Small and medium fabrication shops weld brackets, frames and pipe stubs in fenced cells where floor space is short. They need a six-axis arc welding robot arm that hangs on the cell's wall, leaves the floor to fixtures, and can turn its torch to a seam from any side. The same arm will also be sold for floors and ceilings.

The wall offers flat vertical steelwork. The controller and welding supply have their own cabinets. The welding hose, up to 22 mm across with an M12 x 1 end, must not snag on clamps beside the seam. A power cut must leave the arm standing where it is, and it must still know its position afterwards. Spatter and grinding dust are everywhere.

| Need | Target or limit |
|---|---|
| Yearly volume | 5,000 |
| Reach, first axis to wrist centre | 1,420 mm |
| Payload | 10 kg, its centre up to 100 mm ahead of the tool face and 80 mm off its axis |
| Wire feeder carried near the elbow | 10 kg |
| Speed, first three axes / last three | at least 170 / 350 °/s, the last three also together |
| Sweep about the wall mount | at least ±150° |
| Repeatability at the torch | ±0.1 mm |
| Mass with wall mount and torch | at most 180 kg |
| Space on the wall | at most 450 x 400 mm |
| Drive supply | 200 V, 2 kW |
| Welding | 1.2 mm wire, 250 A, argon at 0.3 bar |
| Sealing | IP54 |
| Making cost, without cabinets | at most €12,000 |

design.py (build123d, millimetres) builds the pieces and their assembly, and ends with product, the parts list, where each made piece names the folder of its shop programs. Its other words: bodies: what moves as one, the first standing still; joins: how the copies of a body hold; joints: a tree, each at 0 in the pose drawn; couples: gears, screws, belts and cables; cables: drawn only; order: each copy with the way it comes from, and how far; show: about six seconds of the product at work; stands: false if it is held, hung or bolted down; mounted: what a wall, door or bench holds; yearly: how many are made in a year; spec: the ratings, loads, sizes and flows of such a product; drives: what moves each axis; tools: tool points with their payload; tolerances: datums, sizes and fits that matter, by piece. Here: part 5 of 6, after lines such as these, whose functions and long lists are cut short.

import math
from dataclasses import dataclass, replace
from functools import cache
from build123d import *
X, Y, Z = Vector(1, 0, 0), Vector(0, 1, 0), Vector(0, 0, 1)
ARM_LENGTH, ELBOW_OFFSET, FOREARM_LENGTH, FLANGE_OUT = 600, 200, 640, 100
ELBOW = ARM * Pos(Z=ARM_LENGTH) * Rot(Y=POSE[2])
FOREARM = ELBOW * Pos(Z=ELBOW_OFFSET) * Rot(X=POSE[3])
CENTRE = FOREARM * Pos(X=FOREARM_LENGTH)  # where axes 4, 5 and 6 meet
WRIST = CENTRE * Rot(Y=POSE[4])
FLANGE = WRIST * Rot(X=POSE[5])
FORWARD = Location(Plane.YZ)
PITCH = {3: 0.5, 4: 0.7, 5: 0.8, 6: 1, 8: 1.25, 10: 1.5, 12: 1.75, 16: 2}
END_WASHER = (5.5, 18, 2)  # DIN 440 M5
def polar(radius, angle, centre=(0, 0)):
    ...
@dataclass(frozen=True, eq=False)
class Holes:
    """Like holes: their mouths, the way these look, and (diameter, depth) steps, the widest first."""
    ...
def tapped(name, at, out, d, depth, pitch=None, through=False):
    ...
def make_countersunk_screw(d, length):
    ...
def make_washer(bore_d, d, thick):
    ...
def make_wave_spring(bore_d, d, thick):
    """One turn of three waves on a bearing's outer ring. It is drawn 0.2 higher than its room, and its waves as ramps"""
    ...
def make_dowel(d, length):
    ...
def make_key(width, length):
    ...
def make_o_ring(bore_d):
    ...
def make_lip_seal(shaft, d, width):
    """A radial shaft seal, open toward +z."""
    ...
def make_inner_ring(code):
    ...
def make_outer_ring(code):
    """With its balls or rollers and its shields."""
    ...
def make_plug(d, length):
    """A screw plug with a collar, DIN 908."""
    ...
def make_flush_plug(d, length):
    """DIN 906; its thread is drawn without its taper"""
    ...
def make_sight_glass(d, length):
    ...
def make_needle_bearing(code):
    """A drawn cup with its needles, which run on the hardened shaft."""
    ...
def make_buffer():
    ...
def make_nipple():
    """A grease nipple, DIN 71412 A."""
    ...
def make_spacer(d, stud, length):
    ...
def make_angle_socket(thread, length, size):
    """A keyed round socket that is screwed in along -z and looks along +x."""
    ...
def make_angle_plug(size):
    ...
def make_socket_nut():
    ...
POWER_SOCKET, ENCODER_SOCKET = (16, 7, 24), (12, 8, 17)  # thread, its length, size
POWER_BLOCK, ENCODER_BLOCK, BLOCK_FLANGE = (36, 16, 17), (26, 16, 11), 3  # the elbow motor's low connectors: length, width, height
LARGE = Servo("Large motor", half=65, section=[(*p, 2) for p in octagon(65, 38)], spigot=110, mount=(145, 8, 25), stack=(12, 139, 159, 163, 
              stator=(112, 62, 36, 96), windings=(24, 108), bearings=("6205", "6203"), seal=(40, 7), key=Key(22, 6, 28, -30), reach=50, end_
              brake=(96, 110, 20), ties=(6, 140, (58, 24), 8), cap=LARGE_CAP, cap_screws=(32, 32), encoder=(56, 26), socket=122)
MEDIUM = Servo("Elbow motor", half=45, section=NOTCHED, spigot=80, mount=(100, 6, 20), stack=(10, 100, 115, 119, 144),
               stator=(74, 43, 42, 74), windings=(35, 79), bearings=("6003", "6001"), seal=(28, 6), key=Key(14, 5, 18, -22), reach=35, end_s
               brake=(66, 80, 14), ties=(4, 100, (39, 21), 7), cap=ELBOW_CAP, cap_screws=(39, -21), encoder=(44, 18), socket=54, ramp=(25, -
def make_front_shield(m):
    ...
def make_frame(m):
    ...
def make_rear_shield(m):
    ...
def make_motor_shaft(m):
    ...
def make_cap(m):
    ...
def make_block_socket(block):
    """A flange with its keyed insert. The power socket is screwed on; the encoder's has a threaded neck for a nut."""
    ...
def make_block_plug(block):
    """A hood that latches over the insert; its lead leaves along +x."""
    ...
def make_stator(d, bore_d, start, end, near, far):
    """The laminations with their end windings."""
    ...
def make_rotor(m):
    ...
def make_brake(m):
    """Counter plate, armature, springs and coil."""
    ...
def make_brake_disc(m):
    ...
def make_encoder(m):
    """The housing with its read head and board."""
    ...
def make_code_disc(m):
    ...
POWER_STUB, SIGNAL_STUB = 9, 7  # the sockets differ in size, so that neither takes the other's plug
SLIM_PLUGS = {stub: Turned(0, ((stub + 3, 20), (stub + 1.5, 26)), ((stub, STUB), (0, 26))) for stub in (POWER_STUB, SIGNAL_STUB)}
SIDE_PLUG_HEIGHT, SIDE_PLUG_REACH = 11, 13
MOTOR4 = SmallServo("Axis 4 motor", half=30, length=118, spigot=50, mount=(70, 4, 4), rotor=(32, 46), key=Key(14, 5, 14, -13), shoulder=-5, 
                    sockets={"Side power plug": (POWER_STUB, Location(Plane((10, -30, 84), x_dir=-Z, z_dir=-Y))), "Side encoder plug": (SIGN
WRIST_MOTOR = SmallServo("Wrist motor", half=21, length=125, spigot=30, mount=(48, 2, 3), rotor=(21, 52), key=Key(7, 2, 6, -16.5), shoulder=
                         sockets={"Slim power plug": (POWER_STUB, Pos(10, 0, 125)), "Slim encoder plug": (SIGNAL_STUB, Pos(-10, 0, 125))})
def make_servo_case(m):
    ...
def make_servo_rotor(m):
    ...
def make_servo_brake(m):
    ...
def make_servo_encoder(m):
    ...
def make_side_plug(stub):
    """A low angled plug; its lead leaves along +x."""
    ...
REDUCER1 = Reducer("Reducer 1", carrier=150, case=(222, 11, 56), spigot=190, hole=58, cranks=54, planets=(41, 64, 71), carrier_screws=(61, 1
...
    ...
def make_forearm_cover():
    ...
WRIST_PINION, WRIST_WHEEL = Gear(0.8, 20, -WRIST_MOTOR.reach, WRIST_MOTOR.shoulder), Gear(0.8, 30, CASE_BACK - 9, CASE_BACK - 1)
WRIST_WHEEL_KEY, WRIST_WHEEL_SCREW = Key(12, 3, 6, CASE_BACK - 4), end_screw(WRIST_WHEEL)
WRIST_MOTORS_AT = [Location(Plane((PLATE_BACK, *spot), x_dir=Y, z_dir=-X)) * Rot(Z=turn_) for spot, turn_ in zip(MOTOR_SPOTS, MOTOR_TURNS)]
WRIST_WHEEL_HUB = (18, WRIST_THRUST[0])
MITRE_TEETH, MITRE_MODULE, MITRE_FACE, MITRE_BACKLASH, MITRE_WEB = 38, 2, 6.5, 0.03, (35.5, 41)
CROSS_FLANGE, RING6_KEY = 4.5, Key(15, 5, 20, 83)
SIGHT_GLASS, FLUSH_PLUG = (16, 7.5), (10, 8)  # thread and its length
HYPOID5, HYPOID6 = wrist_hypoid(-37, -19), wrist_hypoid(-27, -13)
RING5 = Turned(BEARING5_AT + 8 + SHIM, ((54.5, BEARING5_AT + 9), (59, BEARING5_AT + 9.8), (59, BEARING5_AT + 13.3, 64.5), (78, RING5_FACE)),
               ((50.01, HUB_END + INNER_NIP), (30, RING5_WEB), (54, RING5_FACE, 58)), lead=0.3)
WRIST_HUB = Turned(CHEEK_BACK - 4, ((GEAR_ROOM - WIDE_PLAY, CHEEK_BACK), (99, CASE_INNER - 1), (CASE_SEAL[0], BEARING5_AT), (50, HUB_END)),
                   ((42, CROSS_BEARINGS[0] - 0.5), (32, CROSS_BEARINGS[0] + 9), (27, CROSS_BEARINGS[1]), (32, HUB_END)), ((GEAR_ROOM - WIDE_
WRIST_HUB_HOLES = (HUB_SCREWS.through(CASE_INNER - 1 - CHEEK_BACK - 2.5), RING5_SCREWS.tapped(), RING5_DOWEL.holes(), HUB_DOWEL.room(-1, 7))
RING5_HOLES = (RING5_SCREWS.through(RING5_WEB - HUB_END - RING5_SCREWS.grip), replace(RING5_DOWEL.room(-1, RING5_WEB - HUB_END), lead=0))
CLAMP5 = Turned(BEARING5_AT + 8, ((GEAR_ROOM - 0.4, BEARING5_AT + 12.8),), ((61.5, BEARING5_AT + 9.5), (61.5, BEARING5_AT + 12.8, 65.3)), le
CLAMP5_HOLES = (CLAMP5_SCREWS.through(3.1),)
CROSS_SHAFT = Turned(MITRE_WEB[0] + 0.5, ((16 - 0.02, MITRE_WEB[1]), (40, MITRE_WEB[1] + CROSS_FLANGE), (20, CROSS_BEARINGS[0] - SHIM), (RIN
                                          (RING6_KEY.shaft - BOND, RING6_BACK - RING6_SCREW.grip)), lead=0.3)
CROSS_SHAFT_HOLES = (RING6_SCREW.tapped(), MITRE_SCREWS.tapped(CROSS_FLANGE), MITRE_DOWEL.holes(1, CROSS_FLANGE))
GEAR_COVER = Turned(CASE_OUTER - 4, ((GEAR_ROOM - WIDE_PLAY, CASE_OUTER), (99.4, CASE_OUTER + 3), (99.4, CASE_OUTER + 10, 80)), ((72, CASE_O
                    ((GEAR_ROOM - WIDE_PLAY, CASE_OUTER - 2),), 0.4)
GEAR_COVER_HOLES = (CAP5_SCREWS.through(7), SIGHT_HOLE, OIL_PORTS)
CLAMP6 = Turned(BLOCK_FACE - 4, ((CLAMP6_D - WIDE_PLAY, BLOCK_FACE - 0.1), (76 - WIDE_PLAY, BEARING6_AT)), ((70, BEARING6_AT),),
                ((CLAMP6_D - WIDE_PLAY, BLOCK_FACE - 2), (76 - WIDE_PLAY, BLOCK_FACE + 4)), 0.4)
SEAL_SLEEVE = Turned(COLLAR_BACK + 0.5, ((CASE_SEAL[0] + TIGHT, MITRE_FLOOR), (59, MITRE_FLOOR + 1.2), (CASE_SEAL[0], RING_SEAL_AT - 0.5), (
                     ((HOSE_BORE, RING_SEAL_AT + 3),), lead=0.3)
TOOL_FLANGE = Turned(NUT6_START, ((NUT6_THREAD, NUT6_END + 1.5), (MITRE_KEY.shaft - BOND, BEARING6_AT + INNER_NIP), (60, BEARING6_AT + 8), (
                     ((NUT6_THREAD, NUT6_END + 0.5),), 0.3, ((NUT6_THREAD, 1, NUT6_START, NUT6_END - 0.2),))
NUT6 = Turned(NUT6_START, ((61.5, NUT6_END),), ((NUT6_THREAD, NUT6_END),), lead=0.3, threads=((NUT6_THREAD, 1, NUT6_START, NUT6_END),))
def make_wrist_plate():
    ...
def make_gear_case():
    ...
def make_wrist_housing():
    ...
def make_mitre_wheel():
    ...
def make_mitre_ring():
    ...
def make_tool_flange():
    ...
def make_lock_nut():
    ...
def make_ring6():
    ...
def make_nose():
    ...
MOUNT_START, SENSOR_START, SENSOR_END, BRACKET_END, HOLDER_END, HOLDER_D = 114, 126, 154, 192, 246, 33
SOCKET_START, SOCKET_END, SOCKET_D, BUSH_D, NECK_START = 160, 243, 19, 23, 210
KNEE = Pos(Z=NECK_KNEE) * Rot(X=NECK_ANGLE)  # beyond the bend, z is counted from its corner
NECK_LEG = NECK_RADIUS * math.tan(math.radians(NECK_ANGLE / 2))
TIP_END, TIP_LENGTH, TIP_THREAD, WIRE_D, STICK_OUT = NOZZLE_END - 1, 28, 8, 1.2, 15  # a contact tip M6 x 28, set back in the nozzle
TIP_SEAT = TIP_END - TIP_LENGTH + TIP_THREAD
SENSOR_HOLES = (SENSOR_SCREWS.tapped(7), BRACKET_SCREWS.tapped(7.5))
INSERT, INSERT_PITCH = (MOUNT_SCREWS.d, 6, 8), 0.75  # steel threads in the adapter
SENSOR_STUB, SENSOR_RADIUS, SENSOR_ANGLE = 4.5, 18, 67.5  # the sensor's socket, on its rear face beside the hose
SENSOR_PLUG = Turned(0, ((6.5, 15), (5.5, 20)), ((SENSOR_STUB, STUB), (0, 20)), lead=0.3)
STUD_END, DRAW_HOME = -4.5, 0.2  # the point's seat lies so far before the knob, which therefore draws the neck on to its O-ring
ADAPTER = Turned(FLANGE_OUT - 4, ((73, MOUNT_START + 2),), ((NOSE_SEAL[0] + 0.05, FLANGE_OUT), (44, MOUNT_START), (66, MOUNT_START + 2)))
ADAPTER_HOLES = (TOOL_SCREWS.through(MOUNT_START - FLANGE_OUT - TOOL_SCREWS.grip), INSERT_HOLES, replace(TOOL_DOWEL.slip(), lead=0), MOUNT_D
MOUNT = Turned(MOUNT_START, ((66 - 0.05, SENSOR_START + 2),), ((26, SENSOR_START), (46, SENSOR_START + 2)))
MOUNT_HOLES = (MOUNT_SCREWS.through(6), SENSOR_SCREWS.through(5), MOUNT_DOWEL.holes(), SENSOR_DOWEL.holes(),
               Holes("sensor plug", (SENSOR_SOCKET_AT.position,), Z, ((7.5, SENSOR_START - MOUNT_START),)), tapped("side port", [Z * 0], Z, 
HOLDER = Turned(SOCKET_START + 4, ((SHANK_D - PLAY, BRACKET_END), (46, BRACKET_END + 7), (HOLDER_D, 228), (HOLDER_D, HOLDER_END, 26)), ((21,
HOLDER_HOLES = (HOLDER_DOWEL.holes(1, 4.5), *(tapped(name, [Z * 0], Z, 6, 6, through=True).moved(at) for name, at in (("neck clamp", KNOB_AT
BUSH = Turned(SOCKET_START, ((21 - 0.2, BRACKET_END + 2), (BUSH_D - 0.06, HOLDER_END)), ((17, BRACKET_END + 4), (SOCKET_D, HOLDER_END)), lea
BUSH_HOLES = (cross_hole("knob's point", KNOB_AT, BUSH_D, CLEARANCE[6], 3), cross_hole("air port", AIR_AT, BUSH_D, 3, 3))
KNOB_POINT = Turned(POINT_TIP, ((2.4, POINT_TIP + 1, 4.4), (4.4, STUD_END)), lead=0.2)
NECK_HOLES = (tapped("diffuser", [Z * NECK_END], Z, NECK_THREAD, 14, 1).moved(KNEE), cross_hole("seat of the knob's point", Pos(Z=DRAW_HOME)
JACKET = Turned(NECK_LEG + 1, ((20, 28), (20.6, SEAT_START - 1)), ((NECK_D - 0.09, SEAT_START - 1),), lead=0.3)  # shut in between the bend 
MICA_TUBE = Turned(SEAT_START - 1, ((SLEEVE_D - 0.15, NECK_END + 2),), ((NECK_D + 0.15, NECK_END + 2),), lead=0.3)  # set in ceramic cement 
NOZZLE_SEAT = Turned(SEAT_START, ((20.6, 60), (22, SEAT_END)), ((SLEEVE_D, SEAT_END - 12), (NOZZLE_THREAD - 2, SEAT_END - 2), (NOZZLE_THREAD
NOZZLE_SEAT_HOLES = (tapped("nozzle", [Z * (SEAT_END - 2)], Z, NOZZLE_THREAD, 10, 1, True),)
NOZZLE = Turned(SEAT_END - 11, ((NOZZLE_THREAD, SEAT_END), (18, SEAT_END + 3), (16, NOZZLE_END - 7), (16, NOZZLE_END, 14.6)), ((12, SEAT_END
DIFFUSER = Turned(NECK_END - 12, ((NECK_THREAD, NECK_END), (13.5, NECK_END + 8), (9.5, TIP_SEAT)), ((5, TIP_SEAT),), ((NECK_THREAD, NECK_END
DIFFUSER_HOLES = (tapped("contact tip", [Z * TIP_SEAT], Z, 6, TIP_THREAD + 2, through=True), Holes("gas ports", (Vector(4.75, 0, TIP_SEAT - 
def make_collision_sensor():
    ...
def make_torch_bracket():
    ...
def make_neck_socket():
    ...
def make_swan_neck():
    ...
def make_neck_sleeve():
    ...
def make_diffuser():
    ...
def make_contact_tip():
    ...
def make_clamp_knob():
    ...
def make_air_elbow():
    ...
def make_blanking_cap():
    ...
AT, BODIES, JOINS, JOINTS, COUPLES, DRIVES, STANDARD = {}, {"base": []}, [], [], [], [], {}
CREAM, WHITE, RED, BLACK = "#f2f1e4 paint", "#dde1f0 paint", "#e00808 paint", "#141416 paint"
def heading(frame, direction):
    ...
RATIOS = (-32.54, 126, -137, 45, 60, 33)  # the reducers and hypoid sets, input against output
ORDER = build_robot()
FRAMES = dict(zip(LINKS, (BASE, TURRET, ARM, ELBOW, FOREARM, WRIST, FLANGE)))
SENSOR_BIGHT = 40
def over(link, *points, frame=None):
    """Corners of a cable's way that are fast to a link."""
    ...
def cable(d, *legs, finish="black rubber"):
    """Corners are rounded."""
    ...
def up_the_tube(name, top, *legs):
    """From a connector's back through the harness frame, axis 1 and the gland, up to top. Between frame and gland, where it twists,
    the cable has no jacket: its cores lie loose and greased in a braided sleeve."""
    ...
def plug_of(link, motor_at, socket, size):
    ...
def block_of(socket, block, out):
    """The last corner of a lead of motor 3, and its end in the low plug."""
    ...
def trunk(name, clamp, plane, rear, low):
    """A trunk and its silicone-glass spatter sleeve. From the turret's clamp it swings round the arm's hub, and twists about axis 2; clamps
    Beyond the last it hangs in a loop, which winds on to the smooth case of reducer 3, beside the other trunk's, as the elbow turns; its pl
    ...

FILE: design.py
def flat_lead(thick, layer, track, start, rise, *legs):
    """From a trunk's socket, where its cores lie loose, into the drum. There it lies in a U that rolls between wall and guide tube, at 7.5 times its thickness or more;
    then it goes through the hollow shaft. Power (track 0) and signals (track 1) lie side by side, in layers. The entry seal holds one end of the U, the keeper the other.
    At each end of axis 4's range the U keeps 10 degrees from the keeper and the leads' holes; an inner U rolls faster, and so starts further back."""
    x, depth, hole = COVER_SEAT + FLAT_WIDTH * (track + 0.5), FLAT_THICK * layer + thick / 2, LEAD_ANGLES[track == 0]
    outer, inner, (u, v) = LOOP_ROOM / 2 - 0.2 - depth, GUIDE_D / 2 + depth, start
    fold, drum, half = KEEPER_ANGLE - 152 + 5 * layer, ELBOW * Pos(Z=ELBOW_OFFSET), (outer - inner) / 2

    def lying(link, spot, heading_):
        return link, (drum * Pos(x, *spot)).position, Vector(heading(drum, Vector(0, *polar(1, heading_))))

    loop = [*(lying("elbow", polar(outer, a), a - 90) for a in (fold + (180 - fold) * n / 6 for n in range(6, -1, -1))), lying("elbow", polar(half, fold - 90, polar(inner + half, fold)), fold + 180),
            *(lying("forearm", polar(inner, a), a + 90) for a in (fold + (hole - 18 - fold) * n / 6 for n in range(7)))]
    spot, back, level = polar(LEAD_RADIUS + depth - LEAD_STACK / 2, hole), 110 + 3 * layer, 76 + 3 * layer
    return cable(thick, over("elbow", (u, v, SOCKET_TOP), (u, v, level), (back, v, level), (back, v, rise), (x, -outer, rise), (x, -outer, ENTRY_SEAL[1])), loop,
                 over("forearm", (x, *spot), (210 - layer, *spot), (230 - layer, -46 - 3 * layer, spot[1])), *legs)


def wrist_lead(motor, track, start, rise):
    stub, socket = list(WRIST_MOTOR.sockets.values())[track]
    plug = [Z * (SLIM_PLUGS[stub].outside[-1][1] + back) for back in (20, 0)]
    return flat_lead(FLAT_THICK, motor, track, start, rise, over("forearm", *plug, frame=CENTRE * WRIST_MOTORS_AT[motor] * socket))


def motor_lead(name, level, end, *legs):
    """From a trunk's socket along the dry room, and down through the motor plate's grommet."""
    d, spot = MOTOR_LEADS[name]
    return cable(d, over("elbow", (*end, SOCKET_TOP), (*end, level), (spot[0], -14, level), (*spot, level), (*spot, 32)), *legs)


def side_plug(link, place, lead=0):
    return over(link, *((SIDE_PLUG_REACH + back, 0, SIDE_PLUG_HEIGHT / 2) for back in (lead, 0)), frame=FRAMES[link] * place)


def sensor_lead():
    """In a spatter sleeve, from the forearm's wall to the collision sensor. With axis 6 at zero it lies beside the welding hose;
    a bight under the socket gives the length that it takes to wind round the hose either way."""
    def beside(link, frame, x, angle, lean):
        return link, (frame * Pos(x, *polar(SENSOR_RADIUS, angle))).position, Vector(heading(frame, Vector(1, *polar(lean, angle + 90)).normalized()))

    end = SENSOR_START - SENSOR_PLUG.outside[-1][1]
    return cable(3, over("forearm", (0, 0, -BEAM_WALL), (0, 0, -BEAM_WALL - 10), (0, SENSOR_BIGHT, -BEAM_WALL - 10), (-30, SENSOR_BIGHT, -BEAM_WALL - 10), frame=FOREARM * WALL_SOCKET_AT),
                 [*(beside("forearm", FOREARM, x, angle, -0.15) for x, angle in ((400, 215), (470, 180), (540, 145), (610, 110))), beside("wrist", WRIST, 35, 80, -0.1),
                  beside("flange", FLANGE, end - 20, SENSOR_ANGLE, 0)], over("flange", (end, *polar(SENSOR_RADIUS, SENSOR_ANGLE)), frame=FLANGE), finish="grey rubber")


SOCKET_TOP, MOTOR4_PLUGS = MOTOR4_SEAT + SOCKET_BACK, [MOTOR4_AT * place for _, place in MOTOR4.sockets.values()]
BOARD_FACE, CONNECTOR_BACK = PANEL_FACE + STANDOFF + 10, PANEL_FACE + 14
CABLES = [up_the_tube("motor 1", 390, over("turret", (-48, 33, 405), (-79, 29, 472)), plug_of("turret", MOTOR1_AT, LARGE.power_socket, 24)),
          up_the_tube("encoder 1", 378, over("turret", (-56, 40, 385), (-58, 40, 531.5)), plug_of("turret", MOTOR1_AT, LARGE.encoder_socket, 17)),
          up_the_tube("motor 2", 392, over("turret", (78, 58, 385), (84, 104, 371)), plug_of("turret", MOTOR2_AT, LARGE.power_socket, 24)),
          up_the_tube("encoder 2", 404, over("turret", (31, 10, 404), (76, 56, 400), (76, 163.5, 392)), plug_of("turret", MOTOR2_AT, LARGE.encoder_socket, 17)),
          *trunk("power trunk", CLAMP_PITCH / 2, -77, 84, -180), *trunk("signal trunk", -CLAMP_PITCH / 2, -62, 64, -165),
          motor_lead("motor 3", 94, (165.5, -70), over("elbow", (140, 37, 6), (104, 37, -38), (60, 35, -38), (30, 34, -56)), block_of(MEDIUM.power_socket, POWER_BLOCK, 56)),
          motor_lead("encoder 3", 94, (136, -69), over("elbow", (138, 44, 6), (104, 44, -38), (86, 42.5, -38), (60, 42.5, -38), (30, 46, -54)), block_of(MEDIUM.encoder_socket, ENCODER_BLOCK, 54)),
          motor_lead("motor 4", 86, (165.5, -60), over("elbow", (134, 27.7, 13)), side_plug("elbow", MOTOR4_PLUGS[0], 18)),
          motor_lead("encoder 4", 86, (138.5, -61), over("elbow", (128, 27.7, 26)), side_plug("elbow", MOTOR4_PLUGS[1], 62)),
          wrist_lead(0, 0, (172, -76), 123.5), wrist_lead(1, 0, (177, -76), 126), wrist_lead(0, 1, (127, -62), 129), wrist_lead(1, 1, (127, -65), 131.5),
          flat_lead(SENSOR_FLAT, 2, 0.5, (127, -68), 126, side_plug("forearm", WALL_SOCKET_AT * Pos(Z=WALL_COLLAR), 30)), sensor_lead(),
          cable(WIRE_D, over("flange", Z * SOCKET_START, KNEE.position - Z * NECK_LEG, frame=FLANGE * FORWARD),  # the welding wire; its liner comes with the hose package
                over("flange", Z * NECK_LEG, Z * (TIP_END + STICK_OUT), frame=FLANGE * FORWARD * KNEE), finish="copper"),
          cable(3, over("base", (-100, 0, BATTERY_AT[1] - 9.5), (-100, 0, BOARD_AT[1] + BOARD_PLUGS), (BOARD_FACE, 0, BOARD_AT[1] + BOARD_PLUGS))),
          cable(3, over("base", *((x, y, BOARD_AT[1] - BOARD_PLUGS) for x, y in ((BOARD_FACE, 0), (-100, 0), (-100, 28), (CONNECTOR_BACK, 28))))),
          cable(3, over("base", (CONNECTOR_BACK, -28, 112), (-102, -28, 112), (-102, -20, EARTH_AT[1]), (BOX_BACK + 2.5, -20, EARTH_AT[1]), (BOX_BACK + 2.5, EARTH_AT[0] + LUG_REACH, EARTH_AT[1])),
                finish="green rubber"),
          cable(3, over("base", (CONNECTOR_BACK, -52, 112), (-104, -52, 112), (-104, -52, 150), *(MAIN_EARTH - Vector(back, 0, 2.5) for back in (50, LUG_REACH))), finish="green rubber")]


# ---------------------------------------------------------------- materials, finishes and bought units

# The aluminium castings are solution treated and aged to T6 before they are machined
CAST_ALU, BAR_ALU, GEAR_STEEL, SHAFT_STEEL = "aluminium A356", "aluminium 6061-T6", "case-hardening steel 16MnCr5", "steel C45"
MADE = {
    "Wall plate": ("mild steel S235", CREAM), "Base": ("ductile iron", "#f8f8f4 paint"), "Connector plate": ("steel DC01", "zinc steel"), "Backup board": ("FR4", "green plastic"),
    "Cable tube": (SHAFT_STEEL, "steel"), "Turret": (CAST_ALU, WHITE), "Centre gear": (GEAR_STEEL, "steel"), "Axis 1 pinion": (GEAR_STEEL, "steel"),
    "Cable cover": ("steel DC01", WHITE), "Lower arm": (CAST_ALU, WHITE),
    **{f"{m.name} {part}": words for m, paint in ((LARGE, BLACK), (MEDIUM, RED)) for part, words in (
        ("front shield", (CAST_ALU, paint)), ("frame", ("aluminium 6063-T6", paint)), ("rear shield", (CAST_ALU, paint)), ("shaft", (SHAFT_STEEL, "steel")), ("cap", ("PC-ABS V0", "#e00808 plastic")))},
    "Elbow casing": (CAST_ALU, RED), "Drum front": (CAST_ALU, RED), "Axis 4 clamp ring": ("aluminium 7075-T6", "aluminium"), "Hollow shaft": (SHAFT_STEEL, "steel"), "Guide tube": (SHAFT_STEEL, RED),
    "Motor plate": (BAR_ALU, RED), "Axis 4 pinion": (GEAR_STEEL, "steel"), "Axis 4 wheel": (GEAR_STEEL, "steel"), "Motor cover": ("aluminium 5052-H32", RED),
    "Forearm": (CAST_ALU, WHITE), "Forearm cover": ("aluminium 5052-H32", WHITE), "Wrist plate": (BAR_ALU, WHITE), "Wrist pinion": (GEAR_STEEL, "steel"), "Wrist wheel": (GEAR_STEEL, "steel"),
    "Gear case": (CAST_ALU, WHITE), "Axis 5 clamp ring": (SHAFT_STEEL, "steel"), "Gear cover": (BAR_ALU, WHITE), "Wrist hub": (SHAFT_STEEL, "blackened steel"), "Cross shaft": (SHAFT_STEEL, "steel"),
    "Wrist housing": (CAST_ALU, WHITE), "Axis 6 clamp ring": (SHAFT_STEEL, "steel"), "Nose": (BAR_ALU, BLACK), "Tool flange": (SHAFT_STEEL, "blackened steel"),
    "Insulating adapter": ("phenolic laminate", "#d8d8dc plastic"), "Torch mount": (BAR_ALU, "aluminium"), "Neck holder": (BAR_ALU, "aluminium"), "Swan neck": ("copper", "nickel"),
    "Neck jacket": ("PTFE", "white plastic"), "Nozzle seat": ("brass C360", "blackened steel"), "Gas nozzle": ("copper", "nickel"), "Gas diffuser": ("brass C360", "brass"),
    "Insulating bush": ("phenolic laminate", "black plastic"), "Neck socket": ("brass C360", "brass"), "Seal sleeve": (GEAR_STEEL, "blackened steel"),
    "Drum cover": ("aluminium 5052-H32", RED), "Bearing retainer": (SHAFT_STEEL, "steel"), "Hose liner": (BAR_ALU, "aluminium"),
    **{f"Axis {axis} stop pin": ("alloy steel 42CrMo4", "blackened steel") for axis in (1, 2)}, **{f"Axis {axis} washer ring": ("structural steel S355", "zinc steel") for axis in (2, 3)},
    "Axis 4 ring shim": ("stainless steel 304", "steel"), "Axis 6 lock nut": (SHAFT_STEEL, "steel"), "Torch bracket": (CAST_ALU, "#9a9ca4 paint"),
}


def male(d, pitch, start, end):
    return {"male": True, "d": d, "pitch": pitch, "from": [0, 0, start], "to": [0, 0, end]}


def bought(name, grams, finish="steel", material="steel", *threads):
    listed = [t for item in threads for t in (item.threads() if isinstance(item, Holes) else [item])]
    return {"bought": name, "grams": grams, "finish": finish, "material": material, **({"threads": listed} if listed else {})}


def reducer_pieces(r, name, input_piece, grams, *input_threads):
    looks = {"case": ("blackened steel", "steel"), "carrier": ("steel", "steel", r.carrier_threads), input_piece: ("steel", "steel", *input_threads)}
    return {f"{r.name} {part}": bought(name, g, *looks.get(part, ())) for part, g in zip(("case", "carrier", "cycloid disc", "main bearing", "crankshaft", input_piece), grams)}


def motor_pieces(m, motor, brake, spring, grams):
    stator, rotor, coil, disc, head, code = grams
    encoder = f"absolute multi-turn encoder kit {m.encoder_d} mm, 17 bit, 5 V"
    return {f"{m.name} stator": bought(motor, stator, "copper"), f"{m.name} rotor": bought(motor, rotor),
            f"{m.name} brake": bought(brake, coil, "blackened steel", "steel", m.brake_threads), f"{m.name} brake disc": bought(brake, disc),
            f"{m.name} encoder": bought(encoder, head, "black plastic", "PBT-GF30"), f"{m.name} code disc": bought(encoder, code, "aluminium", "aluminium"),
            f"{m.name} preload spring": {"bought": f"wave spring for ball bearing {m.bearings[1]}, {spring}", "material": "spring steel", "finish": "blackened steel", "flexible": True}}


def servo_pieces(m, name, grams):
    looks = (("case", "black paint", "aluminium"), ("stator", "copper"), ("rotor",), ("brake",), ("encoder", "#e00808 plastic", "PBT-GF30"), ("shaft seal", "black rubber", "rubber NBR"))
    return {f"{m.name} {part}": bought(name, g, *look) for (part, *look), g in zip(looks, grams)}


HYPOID_SETS = [f"hypoid reducer gear set 1:{ratio}, lapped, ring {d} mm" for ratio, d in zip(RATIOS[3:], (124, 78, 56))]
MITRE_SET = f"matched mitre gear set, module {MITRE_MODULE}, {MITRE_TEETH} teeth, hardened and lapped"
FRAME, GLAND = (f"split {kind} with a slit insert for 6 cables" for kind in ("strain relief frame", "flanged cable gland IP65"))
KNOB = "star knob M6 with a ceramic cone point"
BOUGHT = {
    **reducer_pieces(REDUCER1, "hollow cycloidal reducer, size 50C, 1:32.54", "sun", (4780, 4610, 1340, 650, 145, 930), CENTRE_GEAR_SCREWS.tapped(9)),
    **reducer_pieces(REDUCER2, "cycloidal reducer, size 42N, 1:126", "input gear", (2520, 2040, 475, 155, 160, 190)),
    **reducer_pieces(REDUCER3, "cycloidal reducer, size 25N, 1:137", "input gear", (1500, 1220, 280, 110, 100, 150)),
    **motor_pieces(LARGE, "frameless servo motor 112 x 60, 200 V, 7.6 N m, 2 kW", "spring-applied brake 12 N m, 24 V", "5.1 high free, 107 N at 2", (3400, 1050, 1050, 130, 130, 10)),
    **motor_pieces(MEDIUM, "frameless servo motor 74 x 32, 200 V, 2 N m, 750 W", "spring-applied brake 3.2 N m, 24 V", "3.3 high free, 76 N at 2", (760, 260, 290, 65, 60, 5)),
    **servo_pieces(MOTOR4, "AC servo motor 60 square, 200 V, 400 W, 1.27 N m, IP67, with oil seal, absolute encoder, brake 1.3 N m and two side sockets", (300, 480, 380, 250, 80, 3)),
    **servo_pieces(WRIST_MOTOR, "AC servo motor 42 square, 200 V, 200 W, 0.55 N m, 6000 rpm, IP67, with oil seal, absolute encoder, brake 0.6 N m and two rear sockets", (200, 250, 200, 160, 45, 2)),
    "Axis 4 ring gear": bought(HYPOID_SETS[0], 700, "steel", GEAR_STEEL, *RING4_HOLES), "Axis 4 hypoid pinion": bought(HYPOID_SETS[0], 170, "steel", GEAR_STEEL, WHEEL4_SCREW.tapped()),
    "Axis 5 ring gear": bought(HYPOID_SETS[1], 150, "steel", GEAR_STEEL), "Axis 5 hypoid pinion": bought(HYPOID_SETS[1], 135, "steel", GEAR_STEEL, WRIST_WHEEL_SCREW.tapped()),
    "Axis 6 ring gear": bought(HYPOID_SETS[2], 170, "steel", GEAR_STEEL), "Axis 6 hypoid pinion": bought(HYPOID_SETS[2], 145, "steel", GEAR_STEEL, WRIST_WHEEL_SCREW.tapped()),
    "Mitre wheel": bought(MITRE_SET, 175, "steel", GEAR_STEEL), "Mitre ring": bought(MITRE_SET, 250, "steel", GEAR_STEEL),
    "Pinion washer": bought("washer DIN 440 M8", 13),
    "Wheel washer": bought("washer DIN 440 M5", 4), "Serrated washer": bought("serrated lock washer DIN 6798 A M5", 0.3, "zinc steel"),
    "Stop buffer": bought("urethane sleeve 22 x 26 x 20, 90 Shore A", 4, "black rubber", "TPU"),
    "Grease nipple": bought("grease nipple DIN 71412 A M6", 3, "zinc steel", "steel", male(6, PITCH[6], 0, -5.5)),
    "Wear sleeve": bought("shaft wear sleeve for a 90 mm shaft, 11 wide", 8, "steel", "stainless steel 304"),
    "Earth lug": bought("crimp ring terminal M5, 2.5 mm2", 1, "tin", "copper"),
    "Cover post": bought("hexagon spacer M6 x 140 with an 8 mm stud", 95, "zinc steel", "steel", male(POST[0], PITCH[POST[0]], 0, -POST[1]), tapped("", [Z * POST[2]], Z, POST[0], 12)),
    "Clamp post": bought("hexagon spacer M5 x 35 with an 8 mm stud", 14, "zinc steel", "steel", male(5, PITCH[5], 0, -CLAMP_POST[1]), tapped("", [Z * CLAMP_POST[2]], Z, 5, 12)),
    "Screw plug": bought("screw plug DIN 908 M12x1.5 with its seal", 12, "zinc steel", "steel", male(12, 1.5, 0, -9)),
    "Flush plug": bought("screw plug DIN 906 M10x1, sealant coated", 4, "blackened steel", "steel", male(FLUSH_PLUG[0], 1, 0, -FLUSH_PLUG[1])),
    "Sight glass": bought("oil sight glass M16x1.5 with its seal", 7, "#2a2418 paint", "aluminium", male(SIGHT_GLASS[0], 1.5, 0, -SIGHT_GLASS[1])),

    "Spacer": bought("hexagon spacer M5 x 120 with a 20 mm stud", 50, "zinc steel", "steel", male(5, PITCH[5], 0, -SPACERS.length), tapped("", [Z * SPACER_LENGTH], Z, 5, 12)),
    "Frame post": bought("hexagon spacer M4 x 40 with a 4 mm stud", 12, "zinc steel", "steel", male(4, PITCH[4], 0, -FRAME_POST[1]), tapped("", [Z * FRAME_POST[2]], Z, 4, 12)),
    "Harness frame": bought(FRAME, 55, "black plastic", "PA6-GF30"), "Harness frame insert": bought(FRAME, 70, "black rubber", "rubber NBR"),
    "Harness gland": bought(GLAND, 15, "black plastic", "PA6-GF30"), "Harness gland insert": bought(GLAND, 15, "black rubber", "rubber NBR"),
    "Tube liner": bought("flanged cable guard tube 42 x 40, 154 long", 24, "black plastic", "PA6"),
    "Power connector": bought("heavy-duty connector 10B, 42 pins, 10 A, 250 V, with earth contact, keyed", 210, "grey paint", "aluminium"),
    "Signal connector": bought("heavy-duty connector 10B, 42 pins, shielded, keyed", 200, "grey paint", "aluminium"),
    "Battery box": bought("sealed panel battery box for 4 AA cells, 6 V", 45, "black plastic", "ABS"), "Battery lid": bought("lid with contacts for the panel battery box", 14, "black plastic", "ABS"),
    "Power socket": bought("angled motor socket M16, 6 pins, 30 A, keyed", 70, BLACK, "zinc", male(POWER_SOCKET[0], 1.5, 0, -POWER_SOCKET[1])),
    "Power plug": bought("push-pull motor plug, 6 pins, 30 A, keyed", 8, "black plastic", "PA6"),
    "Elbow power socket": bought("low flange socket for a motor, 5 pins and earth, 250 V, 13 A, IP67, keyed", 8, "#e00808 plastic", "PBT-GF30"),
    "Elbow power plug": bought("low latching motor plug, 5 pins and earth, 250 V, 13 A, IP67, keyed", 10, "#e00808 plastic", "PA6"),
    "Elbow encoder socket": bought("low encoder socket, neck M12, 10 pins, IP67, keyed", 16, "#e00808 plastic", "zinc", male(ENCODER_SOCKET[0], 1, 0, -ENCODER_SOCKET[1])),
    "Elbow encoder plug": bought("low latching encoder plug, 10 pins, IP67, keyed", 4, "#e00808 plastic", "PA6"),
    "Encoder socket": bought("angled encoder socket M12, 10 pins, keyed", 28, "#e00808 plastic", "zinc", male(ENCODER_SOCKET[0], 1, 0, -ENCODER_SOCKET[1])),
    "Socket nut": bought("lock nut M12x1", 2, "brass", "brass", tapped("", [Z * 3], Z, ENCODER_SOCKET[0], 3, 1)),
    "Encoder plug": bought("push-pull encoder plug, 10 pins, keyed", 4, "#e00808 plastic", "PA6"),
    "Slim power plug": bought("push-pull plug 12 mm, 5 pins and earth, 250 V, 7 A, IP67, key A", 7, "#e07010 plastic", "PA6"),
    "Slim encoder plug": bought("push-pull plug 10 mm, 6 pins, screened, 50 V, IP67, key B", 4, "black plastic", "PA6"),
    "Side power plug": bought("low angled motor plug, 5 pins and earth, 250 V, 7 A, IP67, key A", 6, "#e07010 plastic", "PA6"),
    "Side encoder plug": bought("low angled encoder plug, 6 pins, screened, 50 V, IP67, key B", 4, "black plastic", "PA6"),
    "Lead bush": bought("polyester insulating tube 9.4 x 10.2, 100 long", 1.7, "black plastic", "PET"),
    "Lead keeper": bought("rubber sleeve 4 x 10 x 13", 1, "black rubber", "rubber NBR"), "Entry seal": bought("rubber channel 12 x 18 for flat cables, 20 long", 3, "black rubber", "rubber NBR"),
    "Felt ring": bought("felt dust ring 54 x 58 x 4", 1, "#a01010 plastic", "felt"),
    "Grommet": bought("rubber grommet for a 22 mm hole", 1, "black rubber", "rubber NBR"),
    "Lead grommet": bought("slit rubber cable entry 16 x 34 for 4 cables, IP65", 4, "black rubber", "rubber NBR"),
    **{f"{trunk_} trunk {part}": bought(f"bayonet {kind}, shell {shell}, crimp contacts, IP67, keyed", grams, "blackened steel", "aluminium")
       for trunk_, shell, weights in (("Power", "18, 23 pins, 250 V, 13 A, earth first", (35, 70)), ("Signal", "14, 19 pins, screened, 50 V", (20, 45)))
       for part, kind, grams in zip(("socket", "plug"), ("flange socket", "plug with a cable clamp"), weights)},
    "Harness clamp": bought("half shell of a twin cable clamp, 14 and 11 mm", 9, "black plastic", "PA6-GF30"),
    "Collision sensor": bought("torch collision sensor, spring loaded, two 24 V contacts on a rear socket M5, 48 x 28", 180, "#77787e paint", "aluminium", *SENSOR_HOLES),
    "Blanking cap": bought("knurled blanking cap M8x1", 17, "nickel", "brass", male(8, 1, 0, -8)),
    "Sensor plug": bought("plug M5, 4 pins, 60 V, IP67", 3, "black plastic", "PA6"), "Sensor wall plug": bought("angled snap-in plug 8 mm, 4 pins, 60 V", 3, "black plastic", "PA6"),
    "Sensor wall socket": bought("panel socket 8 mm, 4 pins, IP67, thread M8x1, with a potted lead", 6, "nickel", "brass", male(WALL_THREAD, 1, 0, -BEAM_WALL)),
    "Contact tip": bought("contact tip M6 x 28 for 1.2 mm wire", 9, "copper", "copper", male(6, PITCH[6], TIP_SEAT, TIP_SEAT - TIP_THREAD)),
    "Clamp knob": bought(KNOB, 15, "black plastic", "steel", male(6, PITCH[6], 4, STUD_END)), "Clamp knob point": bought(KNOB, 0.3, "white plastic", "ceramic"),
    "Neck sleeve": bought("silicone insulating sleeving 15 x 18, glass braided, 250 C", 5, "#d8d8dc rubber", "silicone"),
    "Mica tube": bought("ground mica insulating tube 15 x 18 x 33, 500 C", 6, "#77787e plastic", "mica"),
    "Threaded insert": bought("threaded insert M4 in M6x0.75, 8 long", 1, "steel", "steel", male(INSERT[1], INSERT_PITCH, INSERT[2], 0), tapped("", [Z * INSERT[2]], Z, INSERT[0], INSERT[2])),
    "Air elbow": bought("hose elbow M6 for blow-out air", 30, "nickel", "brass", male(6, PITCH[6], 0, STUD_END)),
}
PIECES = {**{name: {"folder": name.lower().replace(" ", "_"), "material": material, "finish": finish} for name, (material, finish) in MADE.items()}, **BOUGHT, **STANDARD}
for name, turned, holes in (("Swan neck", None, NECK_HOLES[:1]), ("Gas diffuser", DIFFUSER, DIFFUSER_HOLES[:1]), ("Nozzle seat", None, NOZZLE_SEAT_HOLES), ("Gas nozzle", NOZZLE, ()),
                            ("Tool flange", TOOL_FLANGE, ())):
    PIECES[name]["threads"] = [male(*thread) for thread in (turned.threads if turned else ())] + [thread for pattern in holes for thread in pattern.threads()]
PIECES["Axis 6 lock nut"]["threads"] = [{**male(*thread), "male": False} for thread in NUT6.threads]

WELD = (((-65, -18, 31, -63, -67, -158), 1.6), ((-54, -27, 36, -57, -56, -100), 0.6), ((-47, -31, 29, -65, -45, -28), 0.6), ((-54, -26, 16, -82, -49, 50), 0.6),
        ((-65, -18, 12, -81, -61, 108), 0.6), ((-69, -14, 19, -73, -67, 155), 0.6), ((0, 0, 0, 0, 0, 0), 1.6))


if __name__ == "__main__":
    assembly = Compound(children=[
        *[at * make_connector_plate() for at in AT["Connector plate"]],  # Connector plate
        *[at * make_backup_board() for at in AT["Backup board"]],  # Backup board
        *[at * make_connector() for at in AT["Power connector"]],  # Power connector
        *[at * make_connector() for at in AT["Signal connector"]],  # Signal connector
        *[at * make_earth_lug() for at in AT["Earth lug"]],  # Earth lug
        *[at * make_washer(5.3, 10, 0.8) for at in AT["Serrated washer"]],  # Serrated washer
        *[at * make_spacer(*FRAME_POST) for at in AT["Frame post"]],  # Frame post
        *[at * make_harness_frame() for at in AT["Harness frame"]],  # Harness frame
        *[at * make_frame_insert() for at in AT["Harness frame insert"]],  # Harness frame insert
        *[at * make_battery_box() for at in AT["Battery box"]],  # Battery box
        *[at * make_battery_lid() for at in AT["Battery lid"]],  # Battery lid
        *[at * make_turned(CABLE_TUBE) for at in AT["Cable tube"]],  # Cable tube
        *[at * make_turned(TUBE_LINER) for at in AT["Tube liner"]],  # Tube liner
        *[at * make_wall_plate() for at in AT["Wall plate"]],  # Wall plate
        *[at * make_base() for at in AT["Base"]],  # Base
        *[at * make_turned(STOP1_PIN) for at in AT["Axis 1 stop pin"]],  # Axis 1 stop pin
        *[at * make_buffer() for at in AT["Stop buffer"]],  # Stop buffer
        *[at * make_reducer_case(REDUCER1) for at in AT["Reducer 1 case"]],  # Reducer 1 case
        *[at * make_reducer_carrier(REDUCER1) for at in AT["Reducer 1 carrier"]],  # Reducer 1 carrier
        *[at * make_cycloid_disc(REDUCER1) for at in AT["Reducer 1 cycloid disc"]],  # Reducer 1 cycloid disc
        *[at * make_main_bearing(REDUCER1) for at in AT["Reducer 1 main bearing"]],  # Reducer 1 main bearing
        *[at * make_crankshaft(REDUCER1) for at in AT["Reducer 1 crankshaft"]],  # Reducer 1 crankshaft
        *[at * make_sun() for at in AT["Reducer 1 sun"]],  # Reducer 1 sun
        *[at * make_centre_gear() for at in AT["Centre gear"]],  # Centre gear
        *[at * make_turret() for at in AT["Turret"]],  # Turret
        *[at * make_gland() for at in AT["Harness gland"]],  # Harness gland
        *[at * make_gland_insert() for at in AT["Harness gland insert"]],  # Harness gland insert
        *[at * make_front_shield(LARGE) for at in AT["Large motor front shield"]],  # Large motor front shield
        *[at * make_motor_shaft(LARGE) for at in AT["Large motor shaft"]],  # Large motor shaft
        *[at * make_rotor(LARGE) for at in AT["Large motor rotor"]],  # Large motor rotor
        *[at * make_frame(LARGE) for at in AT["Large motor frame"]],  # Large motor frame
        *[at * make_stator(*LARGE.stator) for at in AT["Large motor stator"]],  # Large motor stator
        *[at * make_cap(LARGE) for at in AT["Large motor cap"]],  # Large motor cap
        *[at * make_angle_socket(*ENCODER_SOCKET) for at in AT["Encoder socket"]],  # Encoder socket
        *[at * make_socket_nut() for at in AT["Socket nut"]],  # Socket nut
        *[at * make_brake(LARGE) for at in AT["Large motor brake"]],  # Large motor brake
        *[at * make_brake_disc(LARGE) for at in AT["Large motor brake disc"]],  # Large motor brake disc
        *[at * make_wave_spring(33, 39.7, 0.46) for at in AT["Large motor preload spring"]],  # Large motor preload spring
        *[at * make_rear_shield(LARGE) for at in AT["Large motor rear shield"]],  # Large motor rear shield
        *[at * make_encoder(LARGE) for at in AT["Large motor encoder"]],  # Large motor encoder
        *[at * make_code_disc(LARGE) for at in AT["Large motor code disc"]],  # Large motor code disc
        *[at * make_angle_socket(*POWER_SOCKET) for at in AT["Power socket"]],  # Power socket
        *[at * make_angle_plug(ENCODER_SOCKET[2]) for at in AT["Encoder plug"]],  # Encoder plug
        *[at * make_angle_plug(POWER_SOCKET[2]) for at in AT["Power plug"]],  # Power plug
        *[at * make_gear(PINION1, LARGE.key, PINION1_HUB) for at in AT["Axis 1 pinion"]],  # Axis 1 pinion
        *[at * make_washer(9, 28, 3) for at in AT["Pinion washer"]],  # Pinion washer
        *[at * make_reducer_case(REDUCER2) for at in AT["Reducer 2 case"]],  # Reducer 2 case
        *[at * make_reducer_carrier(REDUCER2) for at in AT["Reducer 2 carrier"]],  # Reducer 2 carrier
        *[at * make_cycloid_disc(REDUCER2) for at in AT["Reducer 2 cycloid disc"]],  # Reducer 2 cycloid disc
        *[at * make_main_bearing(REDUCER2) for at in AT["Reducer 2 main bearing"]],  # Reducer 2 main bearing
        *[at * make_crankshaft(REDUCER2) for at in AT["Reducer 2 crankshaft"]],  # Reducer 2 crankshaft
        *[at * make_input_gear(REDUCER2, LARGE, MOTOR2_SEAT - REDUCER2_Y) for at in AT["Reducer 2 input gear"]],  # Reducer 2 input gear
        *[at * make_turned(STOP2_PIN) for at in AT["Axis 2 stop pin"]],  # Axis 2 stop pin
        *[at * make_nipple() for at in AT["Grease nipple"]],  # Grease nipple
        *[at * make_plug(12, 9) for at in AT["Screw plug"]],  # Screw plug
        *[at * make_flush_plug(*FLUSH_PLUG) for at in AT["Flush plug"]],  # Flush plug
        *[at * make_sight_glass(*SIGHT_GLASS) for at in AT["Sight glass"]],  # Sight glass
        *[at * make_spacer(*CLAMP_POST) for at in AT["Clamp post"]],  # Clamp post
        *[at * make_spacer(*POST) for at in AT["Cover post"]],  # Cover post
        *[at * make_cable_cover() for at in AT["Cable cover"]],  # Cable cover
        *[at * make_lower_arm() for at in AT["Lower arm"]],  # Lower arm
        *[at * make_washer_ring(REDUCER2) for at in AT["Axis 2 washer ring"]],  # Axis 2 washer ring
        *[at * make_washer_ring(REDUCER3) for at in AT["Axis 3 washer ring"]],  # Axis 3 washer ring
        *[at * make_elbow_casing() for at in AT["Elbow casing"]],  # Elbow casing
        *[at * make_reducer_case(REDUCER3) for at in AT["Reducer 3 case"]],  # Reducer 3 case
        *[at * make_reducer_carrier(REDUCER3) for at in AT["Reducer 3 carrier"]],  # Reducer 3 carrier
        *[at * make_cycloid_disc(REDUCER3) for at in AT["Reducer 3 cycloid disc"]],  # Reducer 3 cycloid disc
        *[at * make_main_bearing(REDUCER3) for at in AT["Reducer 3 main bearing"]],  # Reducer 3 main bearing
        *[at * make_crankshaft(REDUCER3) for at in AT["Reducer 3 crankshaft"]],  # Reducer 3 crankshaft
        *[at * make_input_gear(REDUCER3, MEDIUM, MOTOR3_SEAT - REDUCER3_Y) for at in AT["Reducer 3 input gear"]],  # Reducer 3 input gear
        *[at * make_front_shield(MEDIUM) for at in AT["Elbow motor front shield"]],  # Elbow motor front shield
        *[at * make_motor_shaft(MEDIUM) for at in AT["Elbow motor shaft"]],  # Elbow motor shaft
        *[at * make_rotor(MEDIUM) for at in AT["Elbow motor rotor"]],  # Elbow motor rotor
        *[at * make_frame(MEDIUM) for at in AT["Elbow motor frame"]],  # Elbow motor frame
        *[at * make_stator(*MEDIUM.stator) for at in AT["Elbow motor stator"]],  # Elbow motor stator
        *[at * make_cap(MEDIUM) for at in AT["Elbow motor cap"]],  # Elbow motor cap
        *[at * make_brake(MEDIUM) for at in AT["Elbow motor brake"]],  # Elbow motor brake
        *[at * make_brake_disc(MEDIUM) for at in AT["Elbow motor brake disc"]],  # Elbow motor brake disc
        *[at * make_wave_spring(22.2, 27.8, 0.3) for at in AT["Elbow motor preload spring"]],  # Elbow motor preload spring
        *[at * make_rear_shield(MEDIUM) for at in AT["Elbow motor rear shield"]],  # Elbow motor rear shield
        *[at * make_encoder(MEDIUM) for at in AT["Elbow motor encoder"]],  # Elbow motor encoder
        *[at * make_code_disc(MEDIUM) for at in AT["Elbow motor code disc"]],  # Elbow motor code disc
        *[at * make_block_socket(POWER_BLOCK) for at in AT["Elbow power socket"]],  # Elbow power socket
        *[at * make_block_socket(ENCODER_BLOCK) for at in AT["Elbow encoder socket"]],  # Elbow encoder socket
        *[at * make_block_plug(POWER_BLOCK) for at in AT["Elbow power plug"]],  # Elbow power plug
        *[at * make_block_plug(ENCODER_BLOCK) for at in AT["Elbow encoder plug"]],  # Elbow encoder plug
        *[at * make_turned(SHAFT4, *SHAFT4_HOLES) for at in AT["Hollow shaft"]],  # Hollow shaft
        *[at * make_ring4_shim() for at in AT["Axis 4 ring shim"]],  # Axis 4 ring shim
        *[at * make_turned(RING4, *RING4_HOLES) for at in AT["Axis 4 ring gear"]],  # Axis 4 ring gear
        *[at * make_drum_front() for at in AT["Drum front"]],  # Drum front
        *[at * make_turned(CLAMP4, *CLAMP4_HOLES) for at in AT["Axis 4 clamp ring"]],  # Axis 4 clamp ring
        *[at * make_forearm() for at in AT["Forearm"]],  # Forearm
        *[at * make_washer(*WEAR_SLEEVE) for at in AT["Wear sleeve"]],  # Wear sleeve
        *[at * make_washer(*HOSE_LINER) for at in AT["Hose liner"]],  # Hose liner
        *[at * make_turned(GUIDE_TUBE, *GUIDE_TUBE_HOLES) for at in AT["Guide tube"]],  # Guide tube
        *[at * make_turned(LEAD_BUSH) for at in AT["Lead bush"]],  # Lead bush
        *[at * make_washer(KEEPER_SCREW.d, KEEPER_D, KEEPER_LENGTH) for at in AT["Lead keeper"]],  # Lead keeper
        *[at * make_entry_seal() for at in AT["Entry seal"]],  # Entry seal
        *[at * make_drum_cover() for at in AT["Drum cover"]],  # Drum cover
        *[at * make_turned(FELT_RING) for at in AT["Felt ring"]],  # Felt ring
        *[at * make_keyed(HYPOID4, WHEEL4_KEY, WHEEL4_SCREW.tapped()) for at in AT["Axis 4 hypoid pinion"]],  # Axis 4 hypoid pinion
        *[at * make_turned(RETAINER, *RETAINER_HOLES) for at in AT["Bearing retainer"]],  # Bearing retainer
        *[at * make_gear(WHEEL4, WHEEL4_KEY, WHEEL4_HUB) for at in AT["Axis 4 wheel"]],  # Axis 4 wheel
        *[at * make_washer(*END_WASHER) for at in AT["Wheel washer"]],  # Wheel washer
        *[at * make_motor_plate() for at in AT["Motor plate"]],  # Motor plate
        *[at * make_servo_case(MOTOR4) for at in AT["Axis 4 motor case"]],  # Axis 4 motor case
        *[at * make_stator(*MOTOR4.stator) for at in AT["Axis 4 motor stator"]],  # Axis 4 motor stator
        *[at * make_servo_brake(MOTOR4) for at in AT["Axis 4 motor brake"]],  # Axis 4 motor brake
        *[at * make_servo_encoder(MOTOR4) for at in AT["Axis 4 motor encoder"]],  # Axis 4 motor encoder
        *[at * make_lip_seal(*MOTOR4.seal) for at in AT["Axis 4 motor shaft seal"]],  # Axis 4 motor shaft seal
        *[at * make_servo_rotor(MOTOR4) for at in AT["Axis 4 motor rotor"]],  # Axis 4 motor rotor
        *[at * make_gear(PINION4, MOTOR4.key) for at in AT["Axis 4 pinion"]],  # Axis 4 pinion
        *[at * make_lead_grommet() for at in AT["Lead grommet"]],  # Lead grommet
        *[at * make_trunk_socket(TRUNK_SOCKETS["power trunk"]) for at in AT["Power trunk socket"]],  # Power trunk socket
        *[at * make_trunk_plug(TRUNK_SOCKETS["power trunk"]) for at in AT["Power trunk plug"]],  # Power trunk plug
        *[at * make_trunk_socket(TRUNK_SOCKETS["signal trunk"]) for at in AT["Signal trunk socket"]],  # Signal trunk socket
        *[at * make_trunk_plug(TRUNK_SOCKETS["signal trunk"]) for at in AT["Signal trunk plug"]],  # Signal trunk plug
        *[at * make_side_plug(POWER_STUB) for at in AT["Side power plug"]],  # Side power plug
        *[at * make_side_plug(SIGNAL_STUB) for at in AT["Side encoder plug"]],  # Side encoder plug
        *[at * make_spacer(SPACERS.d, SPACERS.length, SPACER_LENGTH) for at in AT["Spacer"]],  # Spacer
        *[at * make_motor_cover() for at in AT["Motor cover"]],  # Motor cover
        *[at * make_turned(GROMMET) for at in AT["Grommet"]],  # Grommet
        *[at * make_clamp_half() for at in AT["Harness clamp"]],  # Harness clamp
        *[at * make_gear_case() for at in AT["Gear case"]],  # Gear case
        *[at * make_turned(CLAMP5, *CLAMP5_HOLES) for at in AT["Axis 5 clamp ring"]],  # Axis 5 clamp ring
        *[at * make_turned(RING5, *RING5_HOLES) for at in AT["Axis 5 ring gear"]],  # Axis 5 ring gear
        *[at * make_wrist_plate() for at in AT["Wrist plate"]],  # Wrist plate
        *[at * make_keyed(HYPOID5, WRIST_WHEEL_KEY, WRIST_WHEEL_SCREW.tapped()) for at in AT["Axis 5 hypoid pinion"]],  # Axis 5 hypoid pinion
        *[at * make_gear(WRIST_WHEEL, WRIST_WHEEL_KEY, WRIST_WHEEL_HUB) for at in AT["Wrist wheel"]],  # Wrist wheel
        *[at * make_servo_case(WRIST_MOTOR) for at in AT["Wrist motor case"]],  # Wrist motor case
        *[at * make_stator(*WRIST_MOTOR.stator) for at in AT["Wrist motor stator"]],  # Wrist motor stator
        *[at * make_servo_brake(WRIST_MOTOR) for at in AT["Wrist motor brake"]],  # Wrist motor brake
        *[at * make_servo_encoder(WRIST_MOTOR) for at in AT["Wrist motor encoder"]],  # Wrist motor encoder
        *[at * make_lip_seal(*WRIST_MOTOR.seal) for at in AT["Wrist motor shaft seal"]],  # Wrist motor shaft seal
        *[at * make_turned(SLIM_PLUGS[POWER_STUB]) for at in AT["Slim power plug"]],  # Slim power plug
        *[at * make_turned(SLIM_PLUGS[SIGNAL_STUB]) for at in AT["Slim encoder plug"]],  # Slim encoder plug
        *[at * make_servo_rotor(WRIST_MOTOR) for at in AT["Wrist motor rotor"]],  # Wrist motor rotor
        *[at * make_gear(WRIST_PINION, WRIST_MOTOR.key) for at in AT["Wrist pinion"]],  # Wrist pinion
        *[at * make_keyed(HYPOID6, WRIST_WHEEL_KEY, WRIST_WHEEL_SCREW.tapped()) for at in AT["Axis 6 hypoid pinion"]],  # Axis 6 hypoid pinion
        *[at * make_tool_flange() for at in AT["Tool flange"]],  # Tool flange
        *[at * make_lock_nut() for at in AT["Axis 6 lock nut"]],  # Axis 6 lock nut
        *[at * make_turned(CLAMP6) for at in AT["Axis 6 clamp ring"]],  # Axis 6 clamp ring
        *[at * make_mitre_ring() for at in AT["Mitre ring"]],  # Mitre ring
        *[at * make_nose() for at in AT["Nose"]],  # Nose
        *[at * make_keyed(CROSS_SHAFT, RING6_KEY, *CROSS_SHAFT_HOLES) for at in AT["Cross shaft"]],  # Cross shaft
        *[at * make_mitre_wheel() for at in AT["Mitre wheel"]],  # Mitre wheel
        *[at * make_turned(WRIST_HUB, *WRIST_HUB_HOLES) for at in AT["Wrist hub"]],  # Wrist hub
        *[at * make_wrist_housing() for at in AT["Wrist housing"]],  # Wrist housing
        *[at * make_turned(SEAL_SLEEVE) for at in AT["Seal sleeve"]],  # Seal sleeve
        *[at * make_ring6() for at in AT["Axis 6 ring gear"]],  # Axis 6 ring gear
        *[at * make_turned(GEAR_COVER, *GEAR_COVER_HOLES) for at in AT["Gear cover"]],  # Gear cover
        *[at * make_forearm_cover() for at in AT["Forearm cover"]],  # Forearm cover
        *[at * make_turned(ADAPTER, *ADAPTER_HOLES) for at in AT["Insulating adapter"]],  # Insulating adapter
        *[at * make_washer(*INSERT) for at in AT["Threaded insert"]],  # Threaded insert
        *[at * make_collision_sensor() for at in AT["Collision sensor"]],  # Collision sensor
        *[at * make_turned(MOUNT, *MOUNT_HOLES) for at in AT["Torch mount"]],  # Torch mount
        *[at * make_torch_bracket() for at in AT["Torch bracket"]],  # Torch bracket
        *[at * make_turned(HOLDER, *HOLDER_HOLES) for at in AT["Neck holder"]],  # Neck holder
        *[at * make_turned(BUSH, *BUSH_HOLES) for at in AT["Insulating bush"]],  # Insulating bush
        *[at * make_neck_socket() for at in AT["Neck socket"]],  # Neck socket
        *[at * make_swan_neck() for at in AT["Swan neck"]],  # Swan neck
        *[at * make_neck_sleeve() for at in AT["Neck sleeve"]],  # Neck sleeve
        *[at * make_turned(MICA_TUBE) for at in AT["Mica tube"]],  # Mica tube

        *[at * make_turned(JACKET) for at in AT["Neck jacket"]],  # Neck jacket
        *[at * make_diffuser() for at in AT["Gas diffuser"]],  # Gas diffuser
        *[at * make_turned(NOZZLE_SEAT, *NOZZLE_SEAT_HOLES) for at in AT["Nozzle seat"]],  # Nozzle seat
        *[at * make_contact_tip() for at in AT["Contact tip"]],  # Contact tip
        *[at * make_turned(NOZZLE) for at in AT["Gas nozzle"]],  # Gas nozzle
        *[at * make_clamp_knob() for at in AT["Clamp knob"]],  # Clamp knob
        *[at * make_turned(KNOB_POINT) for at in AT["Clamp knob point"]],  # Clamp knob point
        *[at * make_air_elbow() for at in AT["Air elbow"]],  # Air elbow
        *[at * make_blanking_cap() for at in AT["Blanking cap"]],  # Blanking cap
        *[at * make_turned(SENSOR_PLUG) for at in AT["Sensor plug"]],  # Sensor plug
        *[at * make_wall_socket() for at in AT["Sensor wall socket"]],  # Sensor wall socket
        *[at * make_side_plug(WALL_STUB) for at in AT["Sensor wall plug"]],  # Sensor wall plug
        *[at * make_inner_ring("6001") for at in AT["Bearing 6001 inner ring"]],  # Bearing 6001 inner ring
        *[at * make_outer_ring("6001") for at in AT["Bearing 6001 outer ring"]],  # Bearing 6001 outer ring
        *[at * make_inner_ring("6003") for at in AT["Bearing 6003 inner ring"]],  # Bearing 6003 inner ring
        *[at * make_outer_ring("6003") for at in AT["Bearing 6003 outer ring"]],  # Bearing 6003 outer ring
        *[at * make_inner_ring("6203") for at in AT["Bearing 6203 inner ring"]],  # Bearing 6203 inner ring
        *[at * make_outer_ring("6203") for at in AT["Bearing 6203 outer ring"]],  # Bearing 6203 outer ring
        *[at * make_inner_ring("6205") for at in AT["Bearing 6205 inner ring"]],  # Bearing 6205 inner ring
        *[at * make_outer_ring("6205") for at in AT["Bearing 6205 outer ring"]],  # Bearing 6205 outer ring
        *[at * make_inner_ring("6812") for at in AT["Bearing 6812 inner ring"]],  # Bearing 6812 inner ring
        *[at * make_outer_ring("6812") for at in AT["Bearing 6812 outer ring"]],  # Bearing 6812 outer ring
        *[at * make_inner_ring("7002") for at in AT["Bearing 7002 inner ring"]],  # Bearing 7002 inner ring
        *[at * make_outer_ring("7002") for at in AT["Bearing 7002 outer ring"]],  # Bearing 7002 outer ring
        *[at * make_inner_ring("7201B") for at in AT["Bearing 7201B inner ring"]],  # Bearing 7201B inner ring
        *[at * make_outer_ring("7201B") for at in AT["Bearing 7201B outer ring"]],  # Bearing 7201B outer ring
        *[at * make_inner_ring("7202B") for at in AT["Bearing 7202B inner ring"]],  # Bearing 7202B inner ring
        *[at * make_outer_ring("7202B") for at in AT["Bearing 7202B outer ring"]],  # Bearing 7202B outer ring
        *[at * make_inner_ring("RA5008") for at in AT["Bearing RA5008 inner ring"]],  # Bearing RA5008 inner ring
        *[at * make_outer_ring("RA5008") for at in AT["Bearing RA5008 outer ring"]],  # Bearing RA5008 outer ring
        *[at * make_inner_ring("RA6008") for at in AT["Bearing RA6008 inner ring"]],  # Bearing RA6008 inner ring
        *[at * make_outer_ring("RA6008") for at in AT["Bearing RA6008 outer ring"]],  # Bearing RA6008 outer ring
        *[at * make_inner_ring("RB8016") for at in AT["Bearing RB8016 inner ring"]],  # Bearing RB8016 inner ring
        *[at * make_outer_ring("RB8016") for at in AT["Bearing RB8016 outer ring"]],  # Bearing RB8016 outer ring
        *[at * make_cell() for at in AT["Cell"]],  # Cell
        *[at * make_countersunk_screw(4, 12) for at in AT["Countersunk screw M4x12, thread lock"]],  # Countersunk screw M4x12, thread lock
        *[at * make_dowel(4, 8) for at in AT["Dowel 4x8"]],  # Dowel 4x8
        *[at * make_dowel(4, 10) for at in AT["Dowel 4x10"]],  # Dowel 4x10
        *[at * make_dowel(5, 12) for at in AT["Dowel 5x12"]],  # Dowel 5x12
        *[at * make_dowel(5, 36) for at in AT["Dowel 5x36"]],  # Dowel 5x36
        *[at * make_dowel(6, 12) for at in AT["Dowel 6x12"]],  # Dowel 6x12
        *[at * make_key(2, 6) for at in AT["Key 2x2x6"]],  # Key 2x2x6
        *[at * make_key(3, 6) for at in AT["Key 3x3x6"]],  # Key 3x3x6
        *[at * make_key(3, 12) for at in AT["Key 3x3x12"]],  # Key 3x3x12
        *[at * make_key(4, 10) for at in AT["Key 4x4x10"]],  # Key 4x4x10
        *[at * make_key(5, 12) for at in AT["Key 5x5x12"]],  # Key 5x5x12
        *[at * make_key(5, 14) for at in AT["Key 5x5x14"]],  # Key 5x5x14
        *[at * make_key(5, 18) for at in AT["Key 5x5x18"]],  # Key 5x5x18
        *[at * make_key(5, 20) for at in AT["Key 5x5x20"]],  # Key 5x5x20
        *[at * make_key(6, 28) for at in AT["Key 6x6x28"]],  # Key 6x6x28
        *[at * make_lip_seal(17, 28, 6) for at in AT["Lip seal 17x28x6"]],  # Lip seal 17x28x6
        *[at * make_lip_seal(25, 40, 7) for at in AT["Lip seal 25x40x7"]],  # Lip seal 25x40x7
        *[at * make_lip_seal(48, 62, 7) for at in AT["Lip seal 48x62x7"]],  # Lip seal 48x62x7
        *[at * make_lip_seal(55, 63, 5) for at in AT["Lip seal 55x63x5"]],  # Lip seal 55x63x5
        *[at * make_lip_seal(63, 72, 5) for at in AT["Lip seal 63x72x5"]],  # Lip seal 63x72x5
        *[at * make_lip_seal(90, 110, 8) for at in AT["Lip seal 90x110x8"]],  # Lip seal 90x110x8
        *[at * make_lip_seal(110, 130, 8) for at in AT["Lip seal 110x130x8"]],  # Lip seal 110x130x8
        *[at * make_needle_bearing("HK1416") for at in AT["Needle bearing HK1416"]],  # Needle bearing HK1416
        *[at * make_needle_bearing("HK2016") for at in AT["Needle bearing HK2016"]],  # Needle bearing HK2016
        *[at * make_o_ring(10) for at in AT["O-ring 10x1.5"]],  # O-ring 10x1.5
        *[at * make_o_ring(26.5) for at in AT["O-ring 26.5x1.5"]],  # O-ring 26.5x1.5
        *[at * make_o_ring(46.5) for at in AT["O-ring 46.5x1.5"]],  # O-ring 46.5x1.5
        *[at * make_o_ring(55.5) for at in AT["O-ring 55.5x1.5"]],  # O-ring 55.5x1.5
        *[at * make_o_ring(73.5) for at in AT["O-ring 73.5x1.5"]],  # O-ring 73.5x1.5
        *[at * make_o_ring(77.5) for at in AT["O-ring 77.5x1.5"]],  # O-ring 77.5x1.5
        *[at * make_o_ring(78.5) for at in AT["O-ring 78.5x1.5"]],  # O-ring 78.5x1.5
        *[at * make_o_ring(83.5) for at in AT["O-ring 83.5x1.5"]],  # O-ring 83.5x1.5
        *[at * make_o_ring(93.5) for at in AT["O-ring 93.5x1.5"]],  # O-ring 93.5x1.5
        *[at * make_o_ring(107.5) for at in AT["O-ring 107.5x1.5"]],  # O-ring 107.5x1.5
        *[at * make_o_ring(115.5) for at in AT["O-ring 115.5x1.5"]],  # O-ring 115.5x1.5
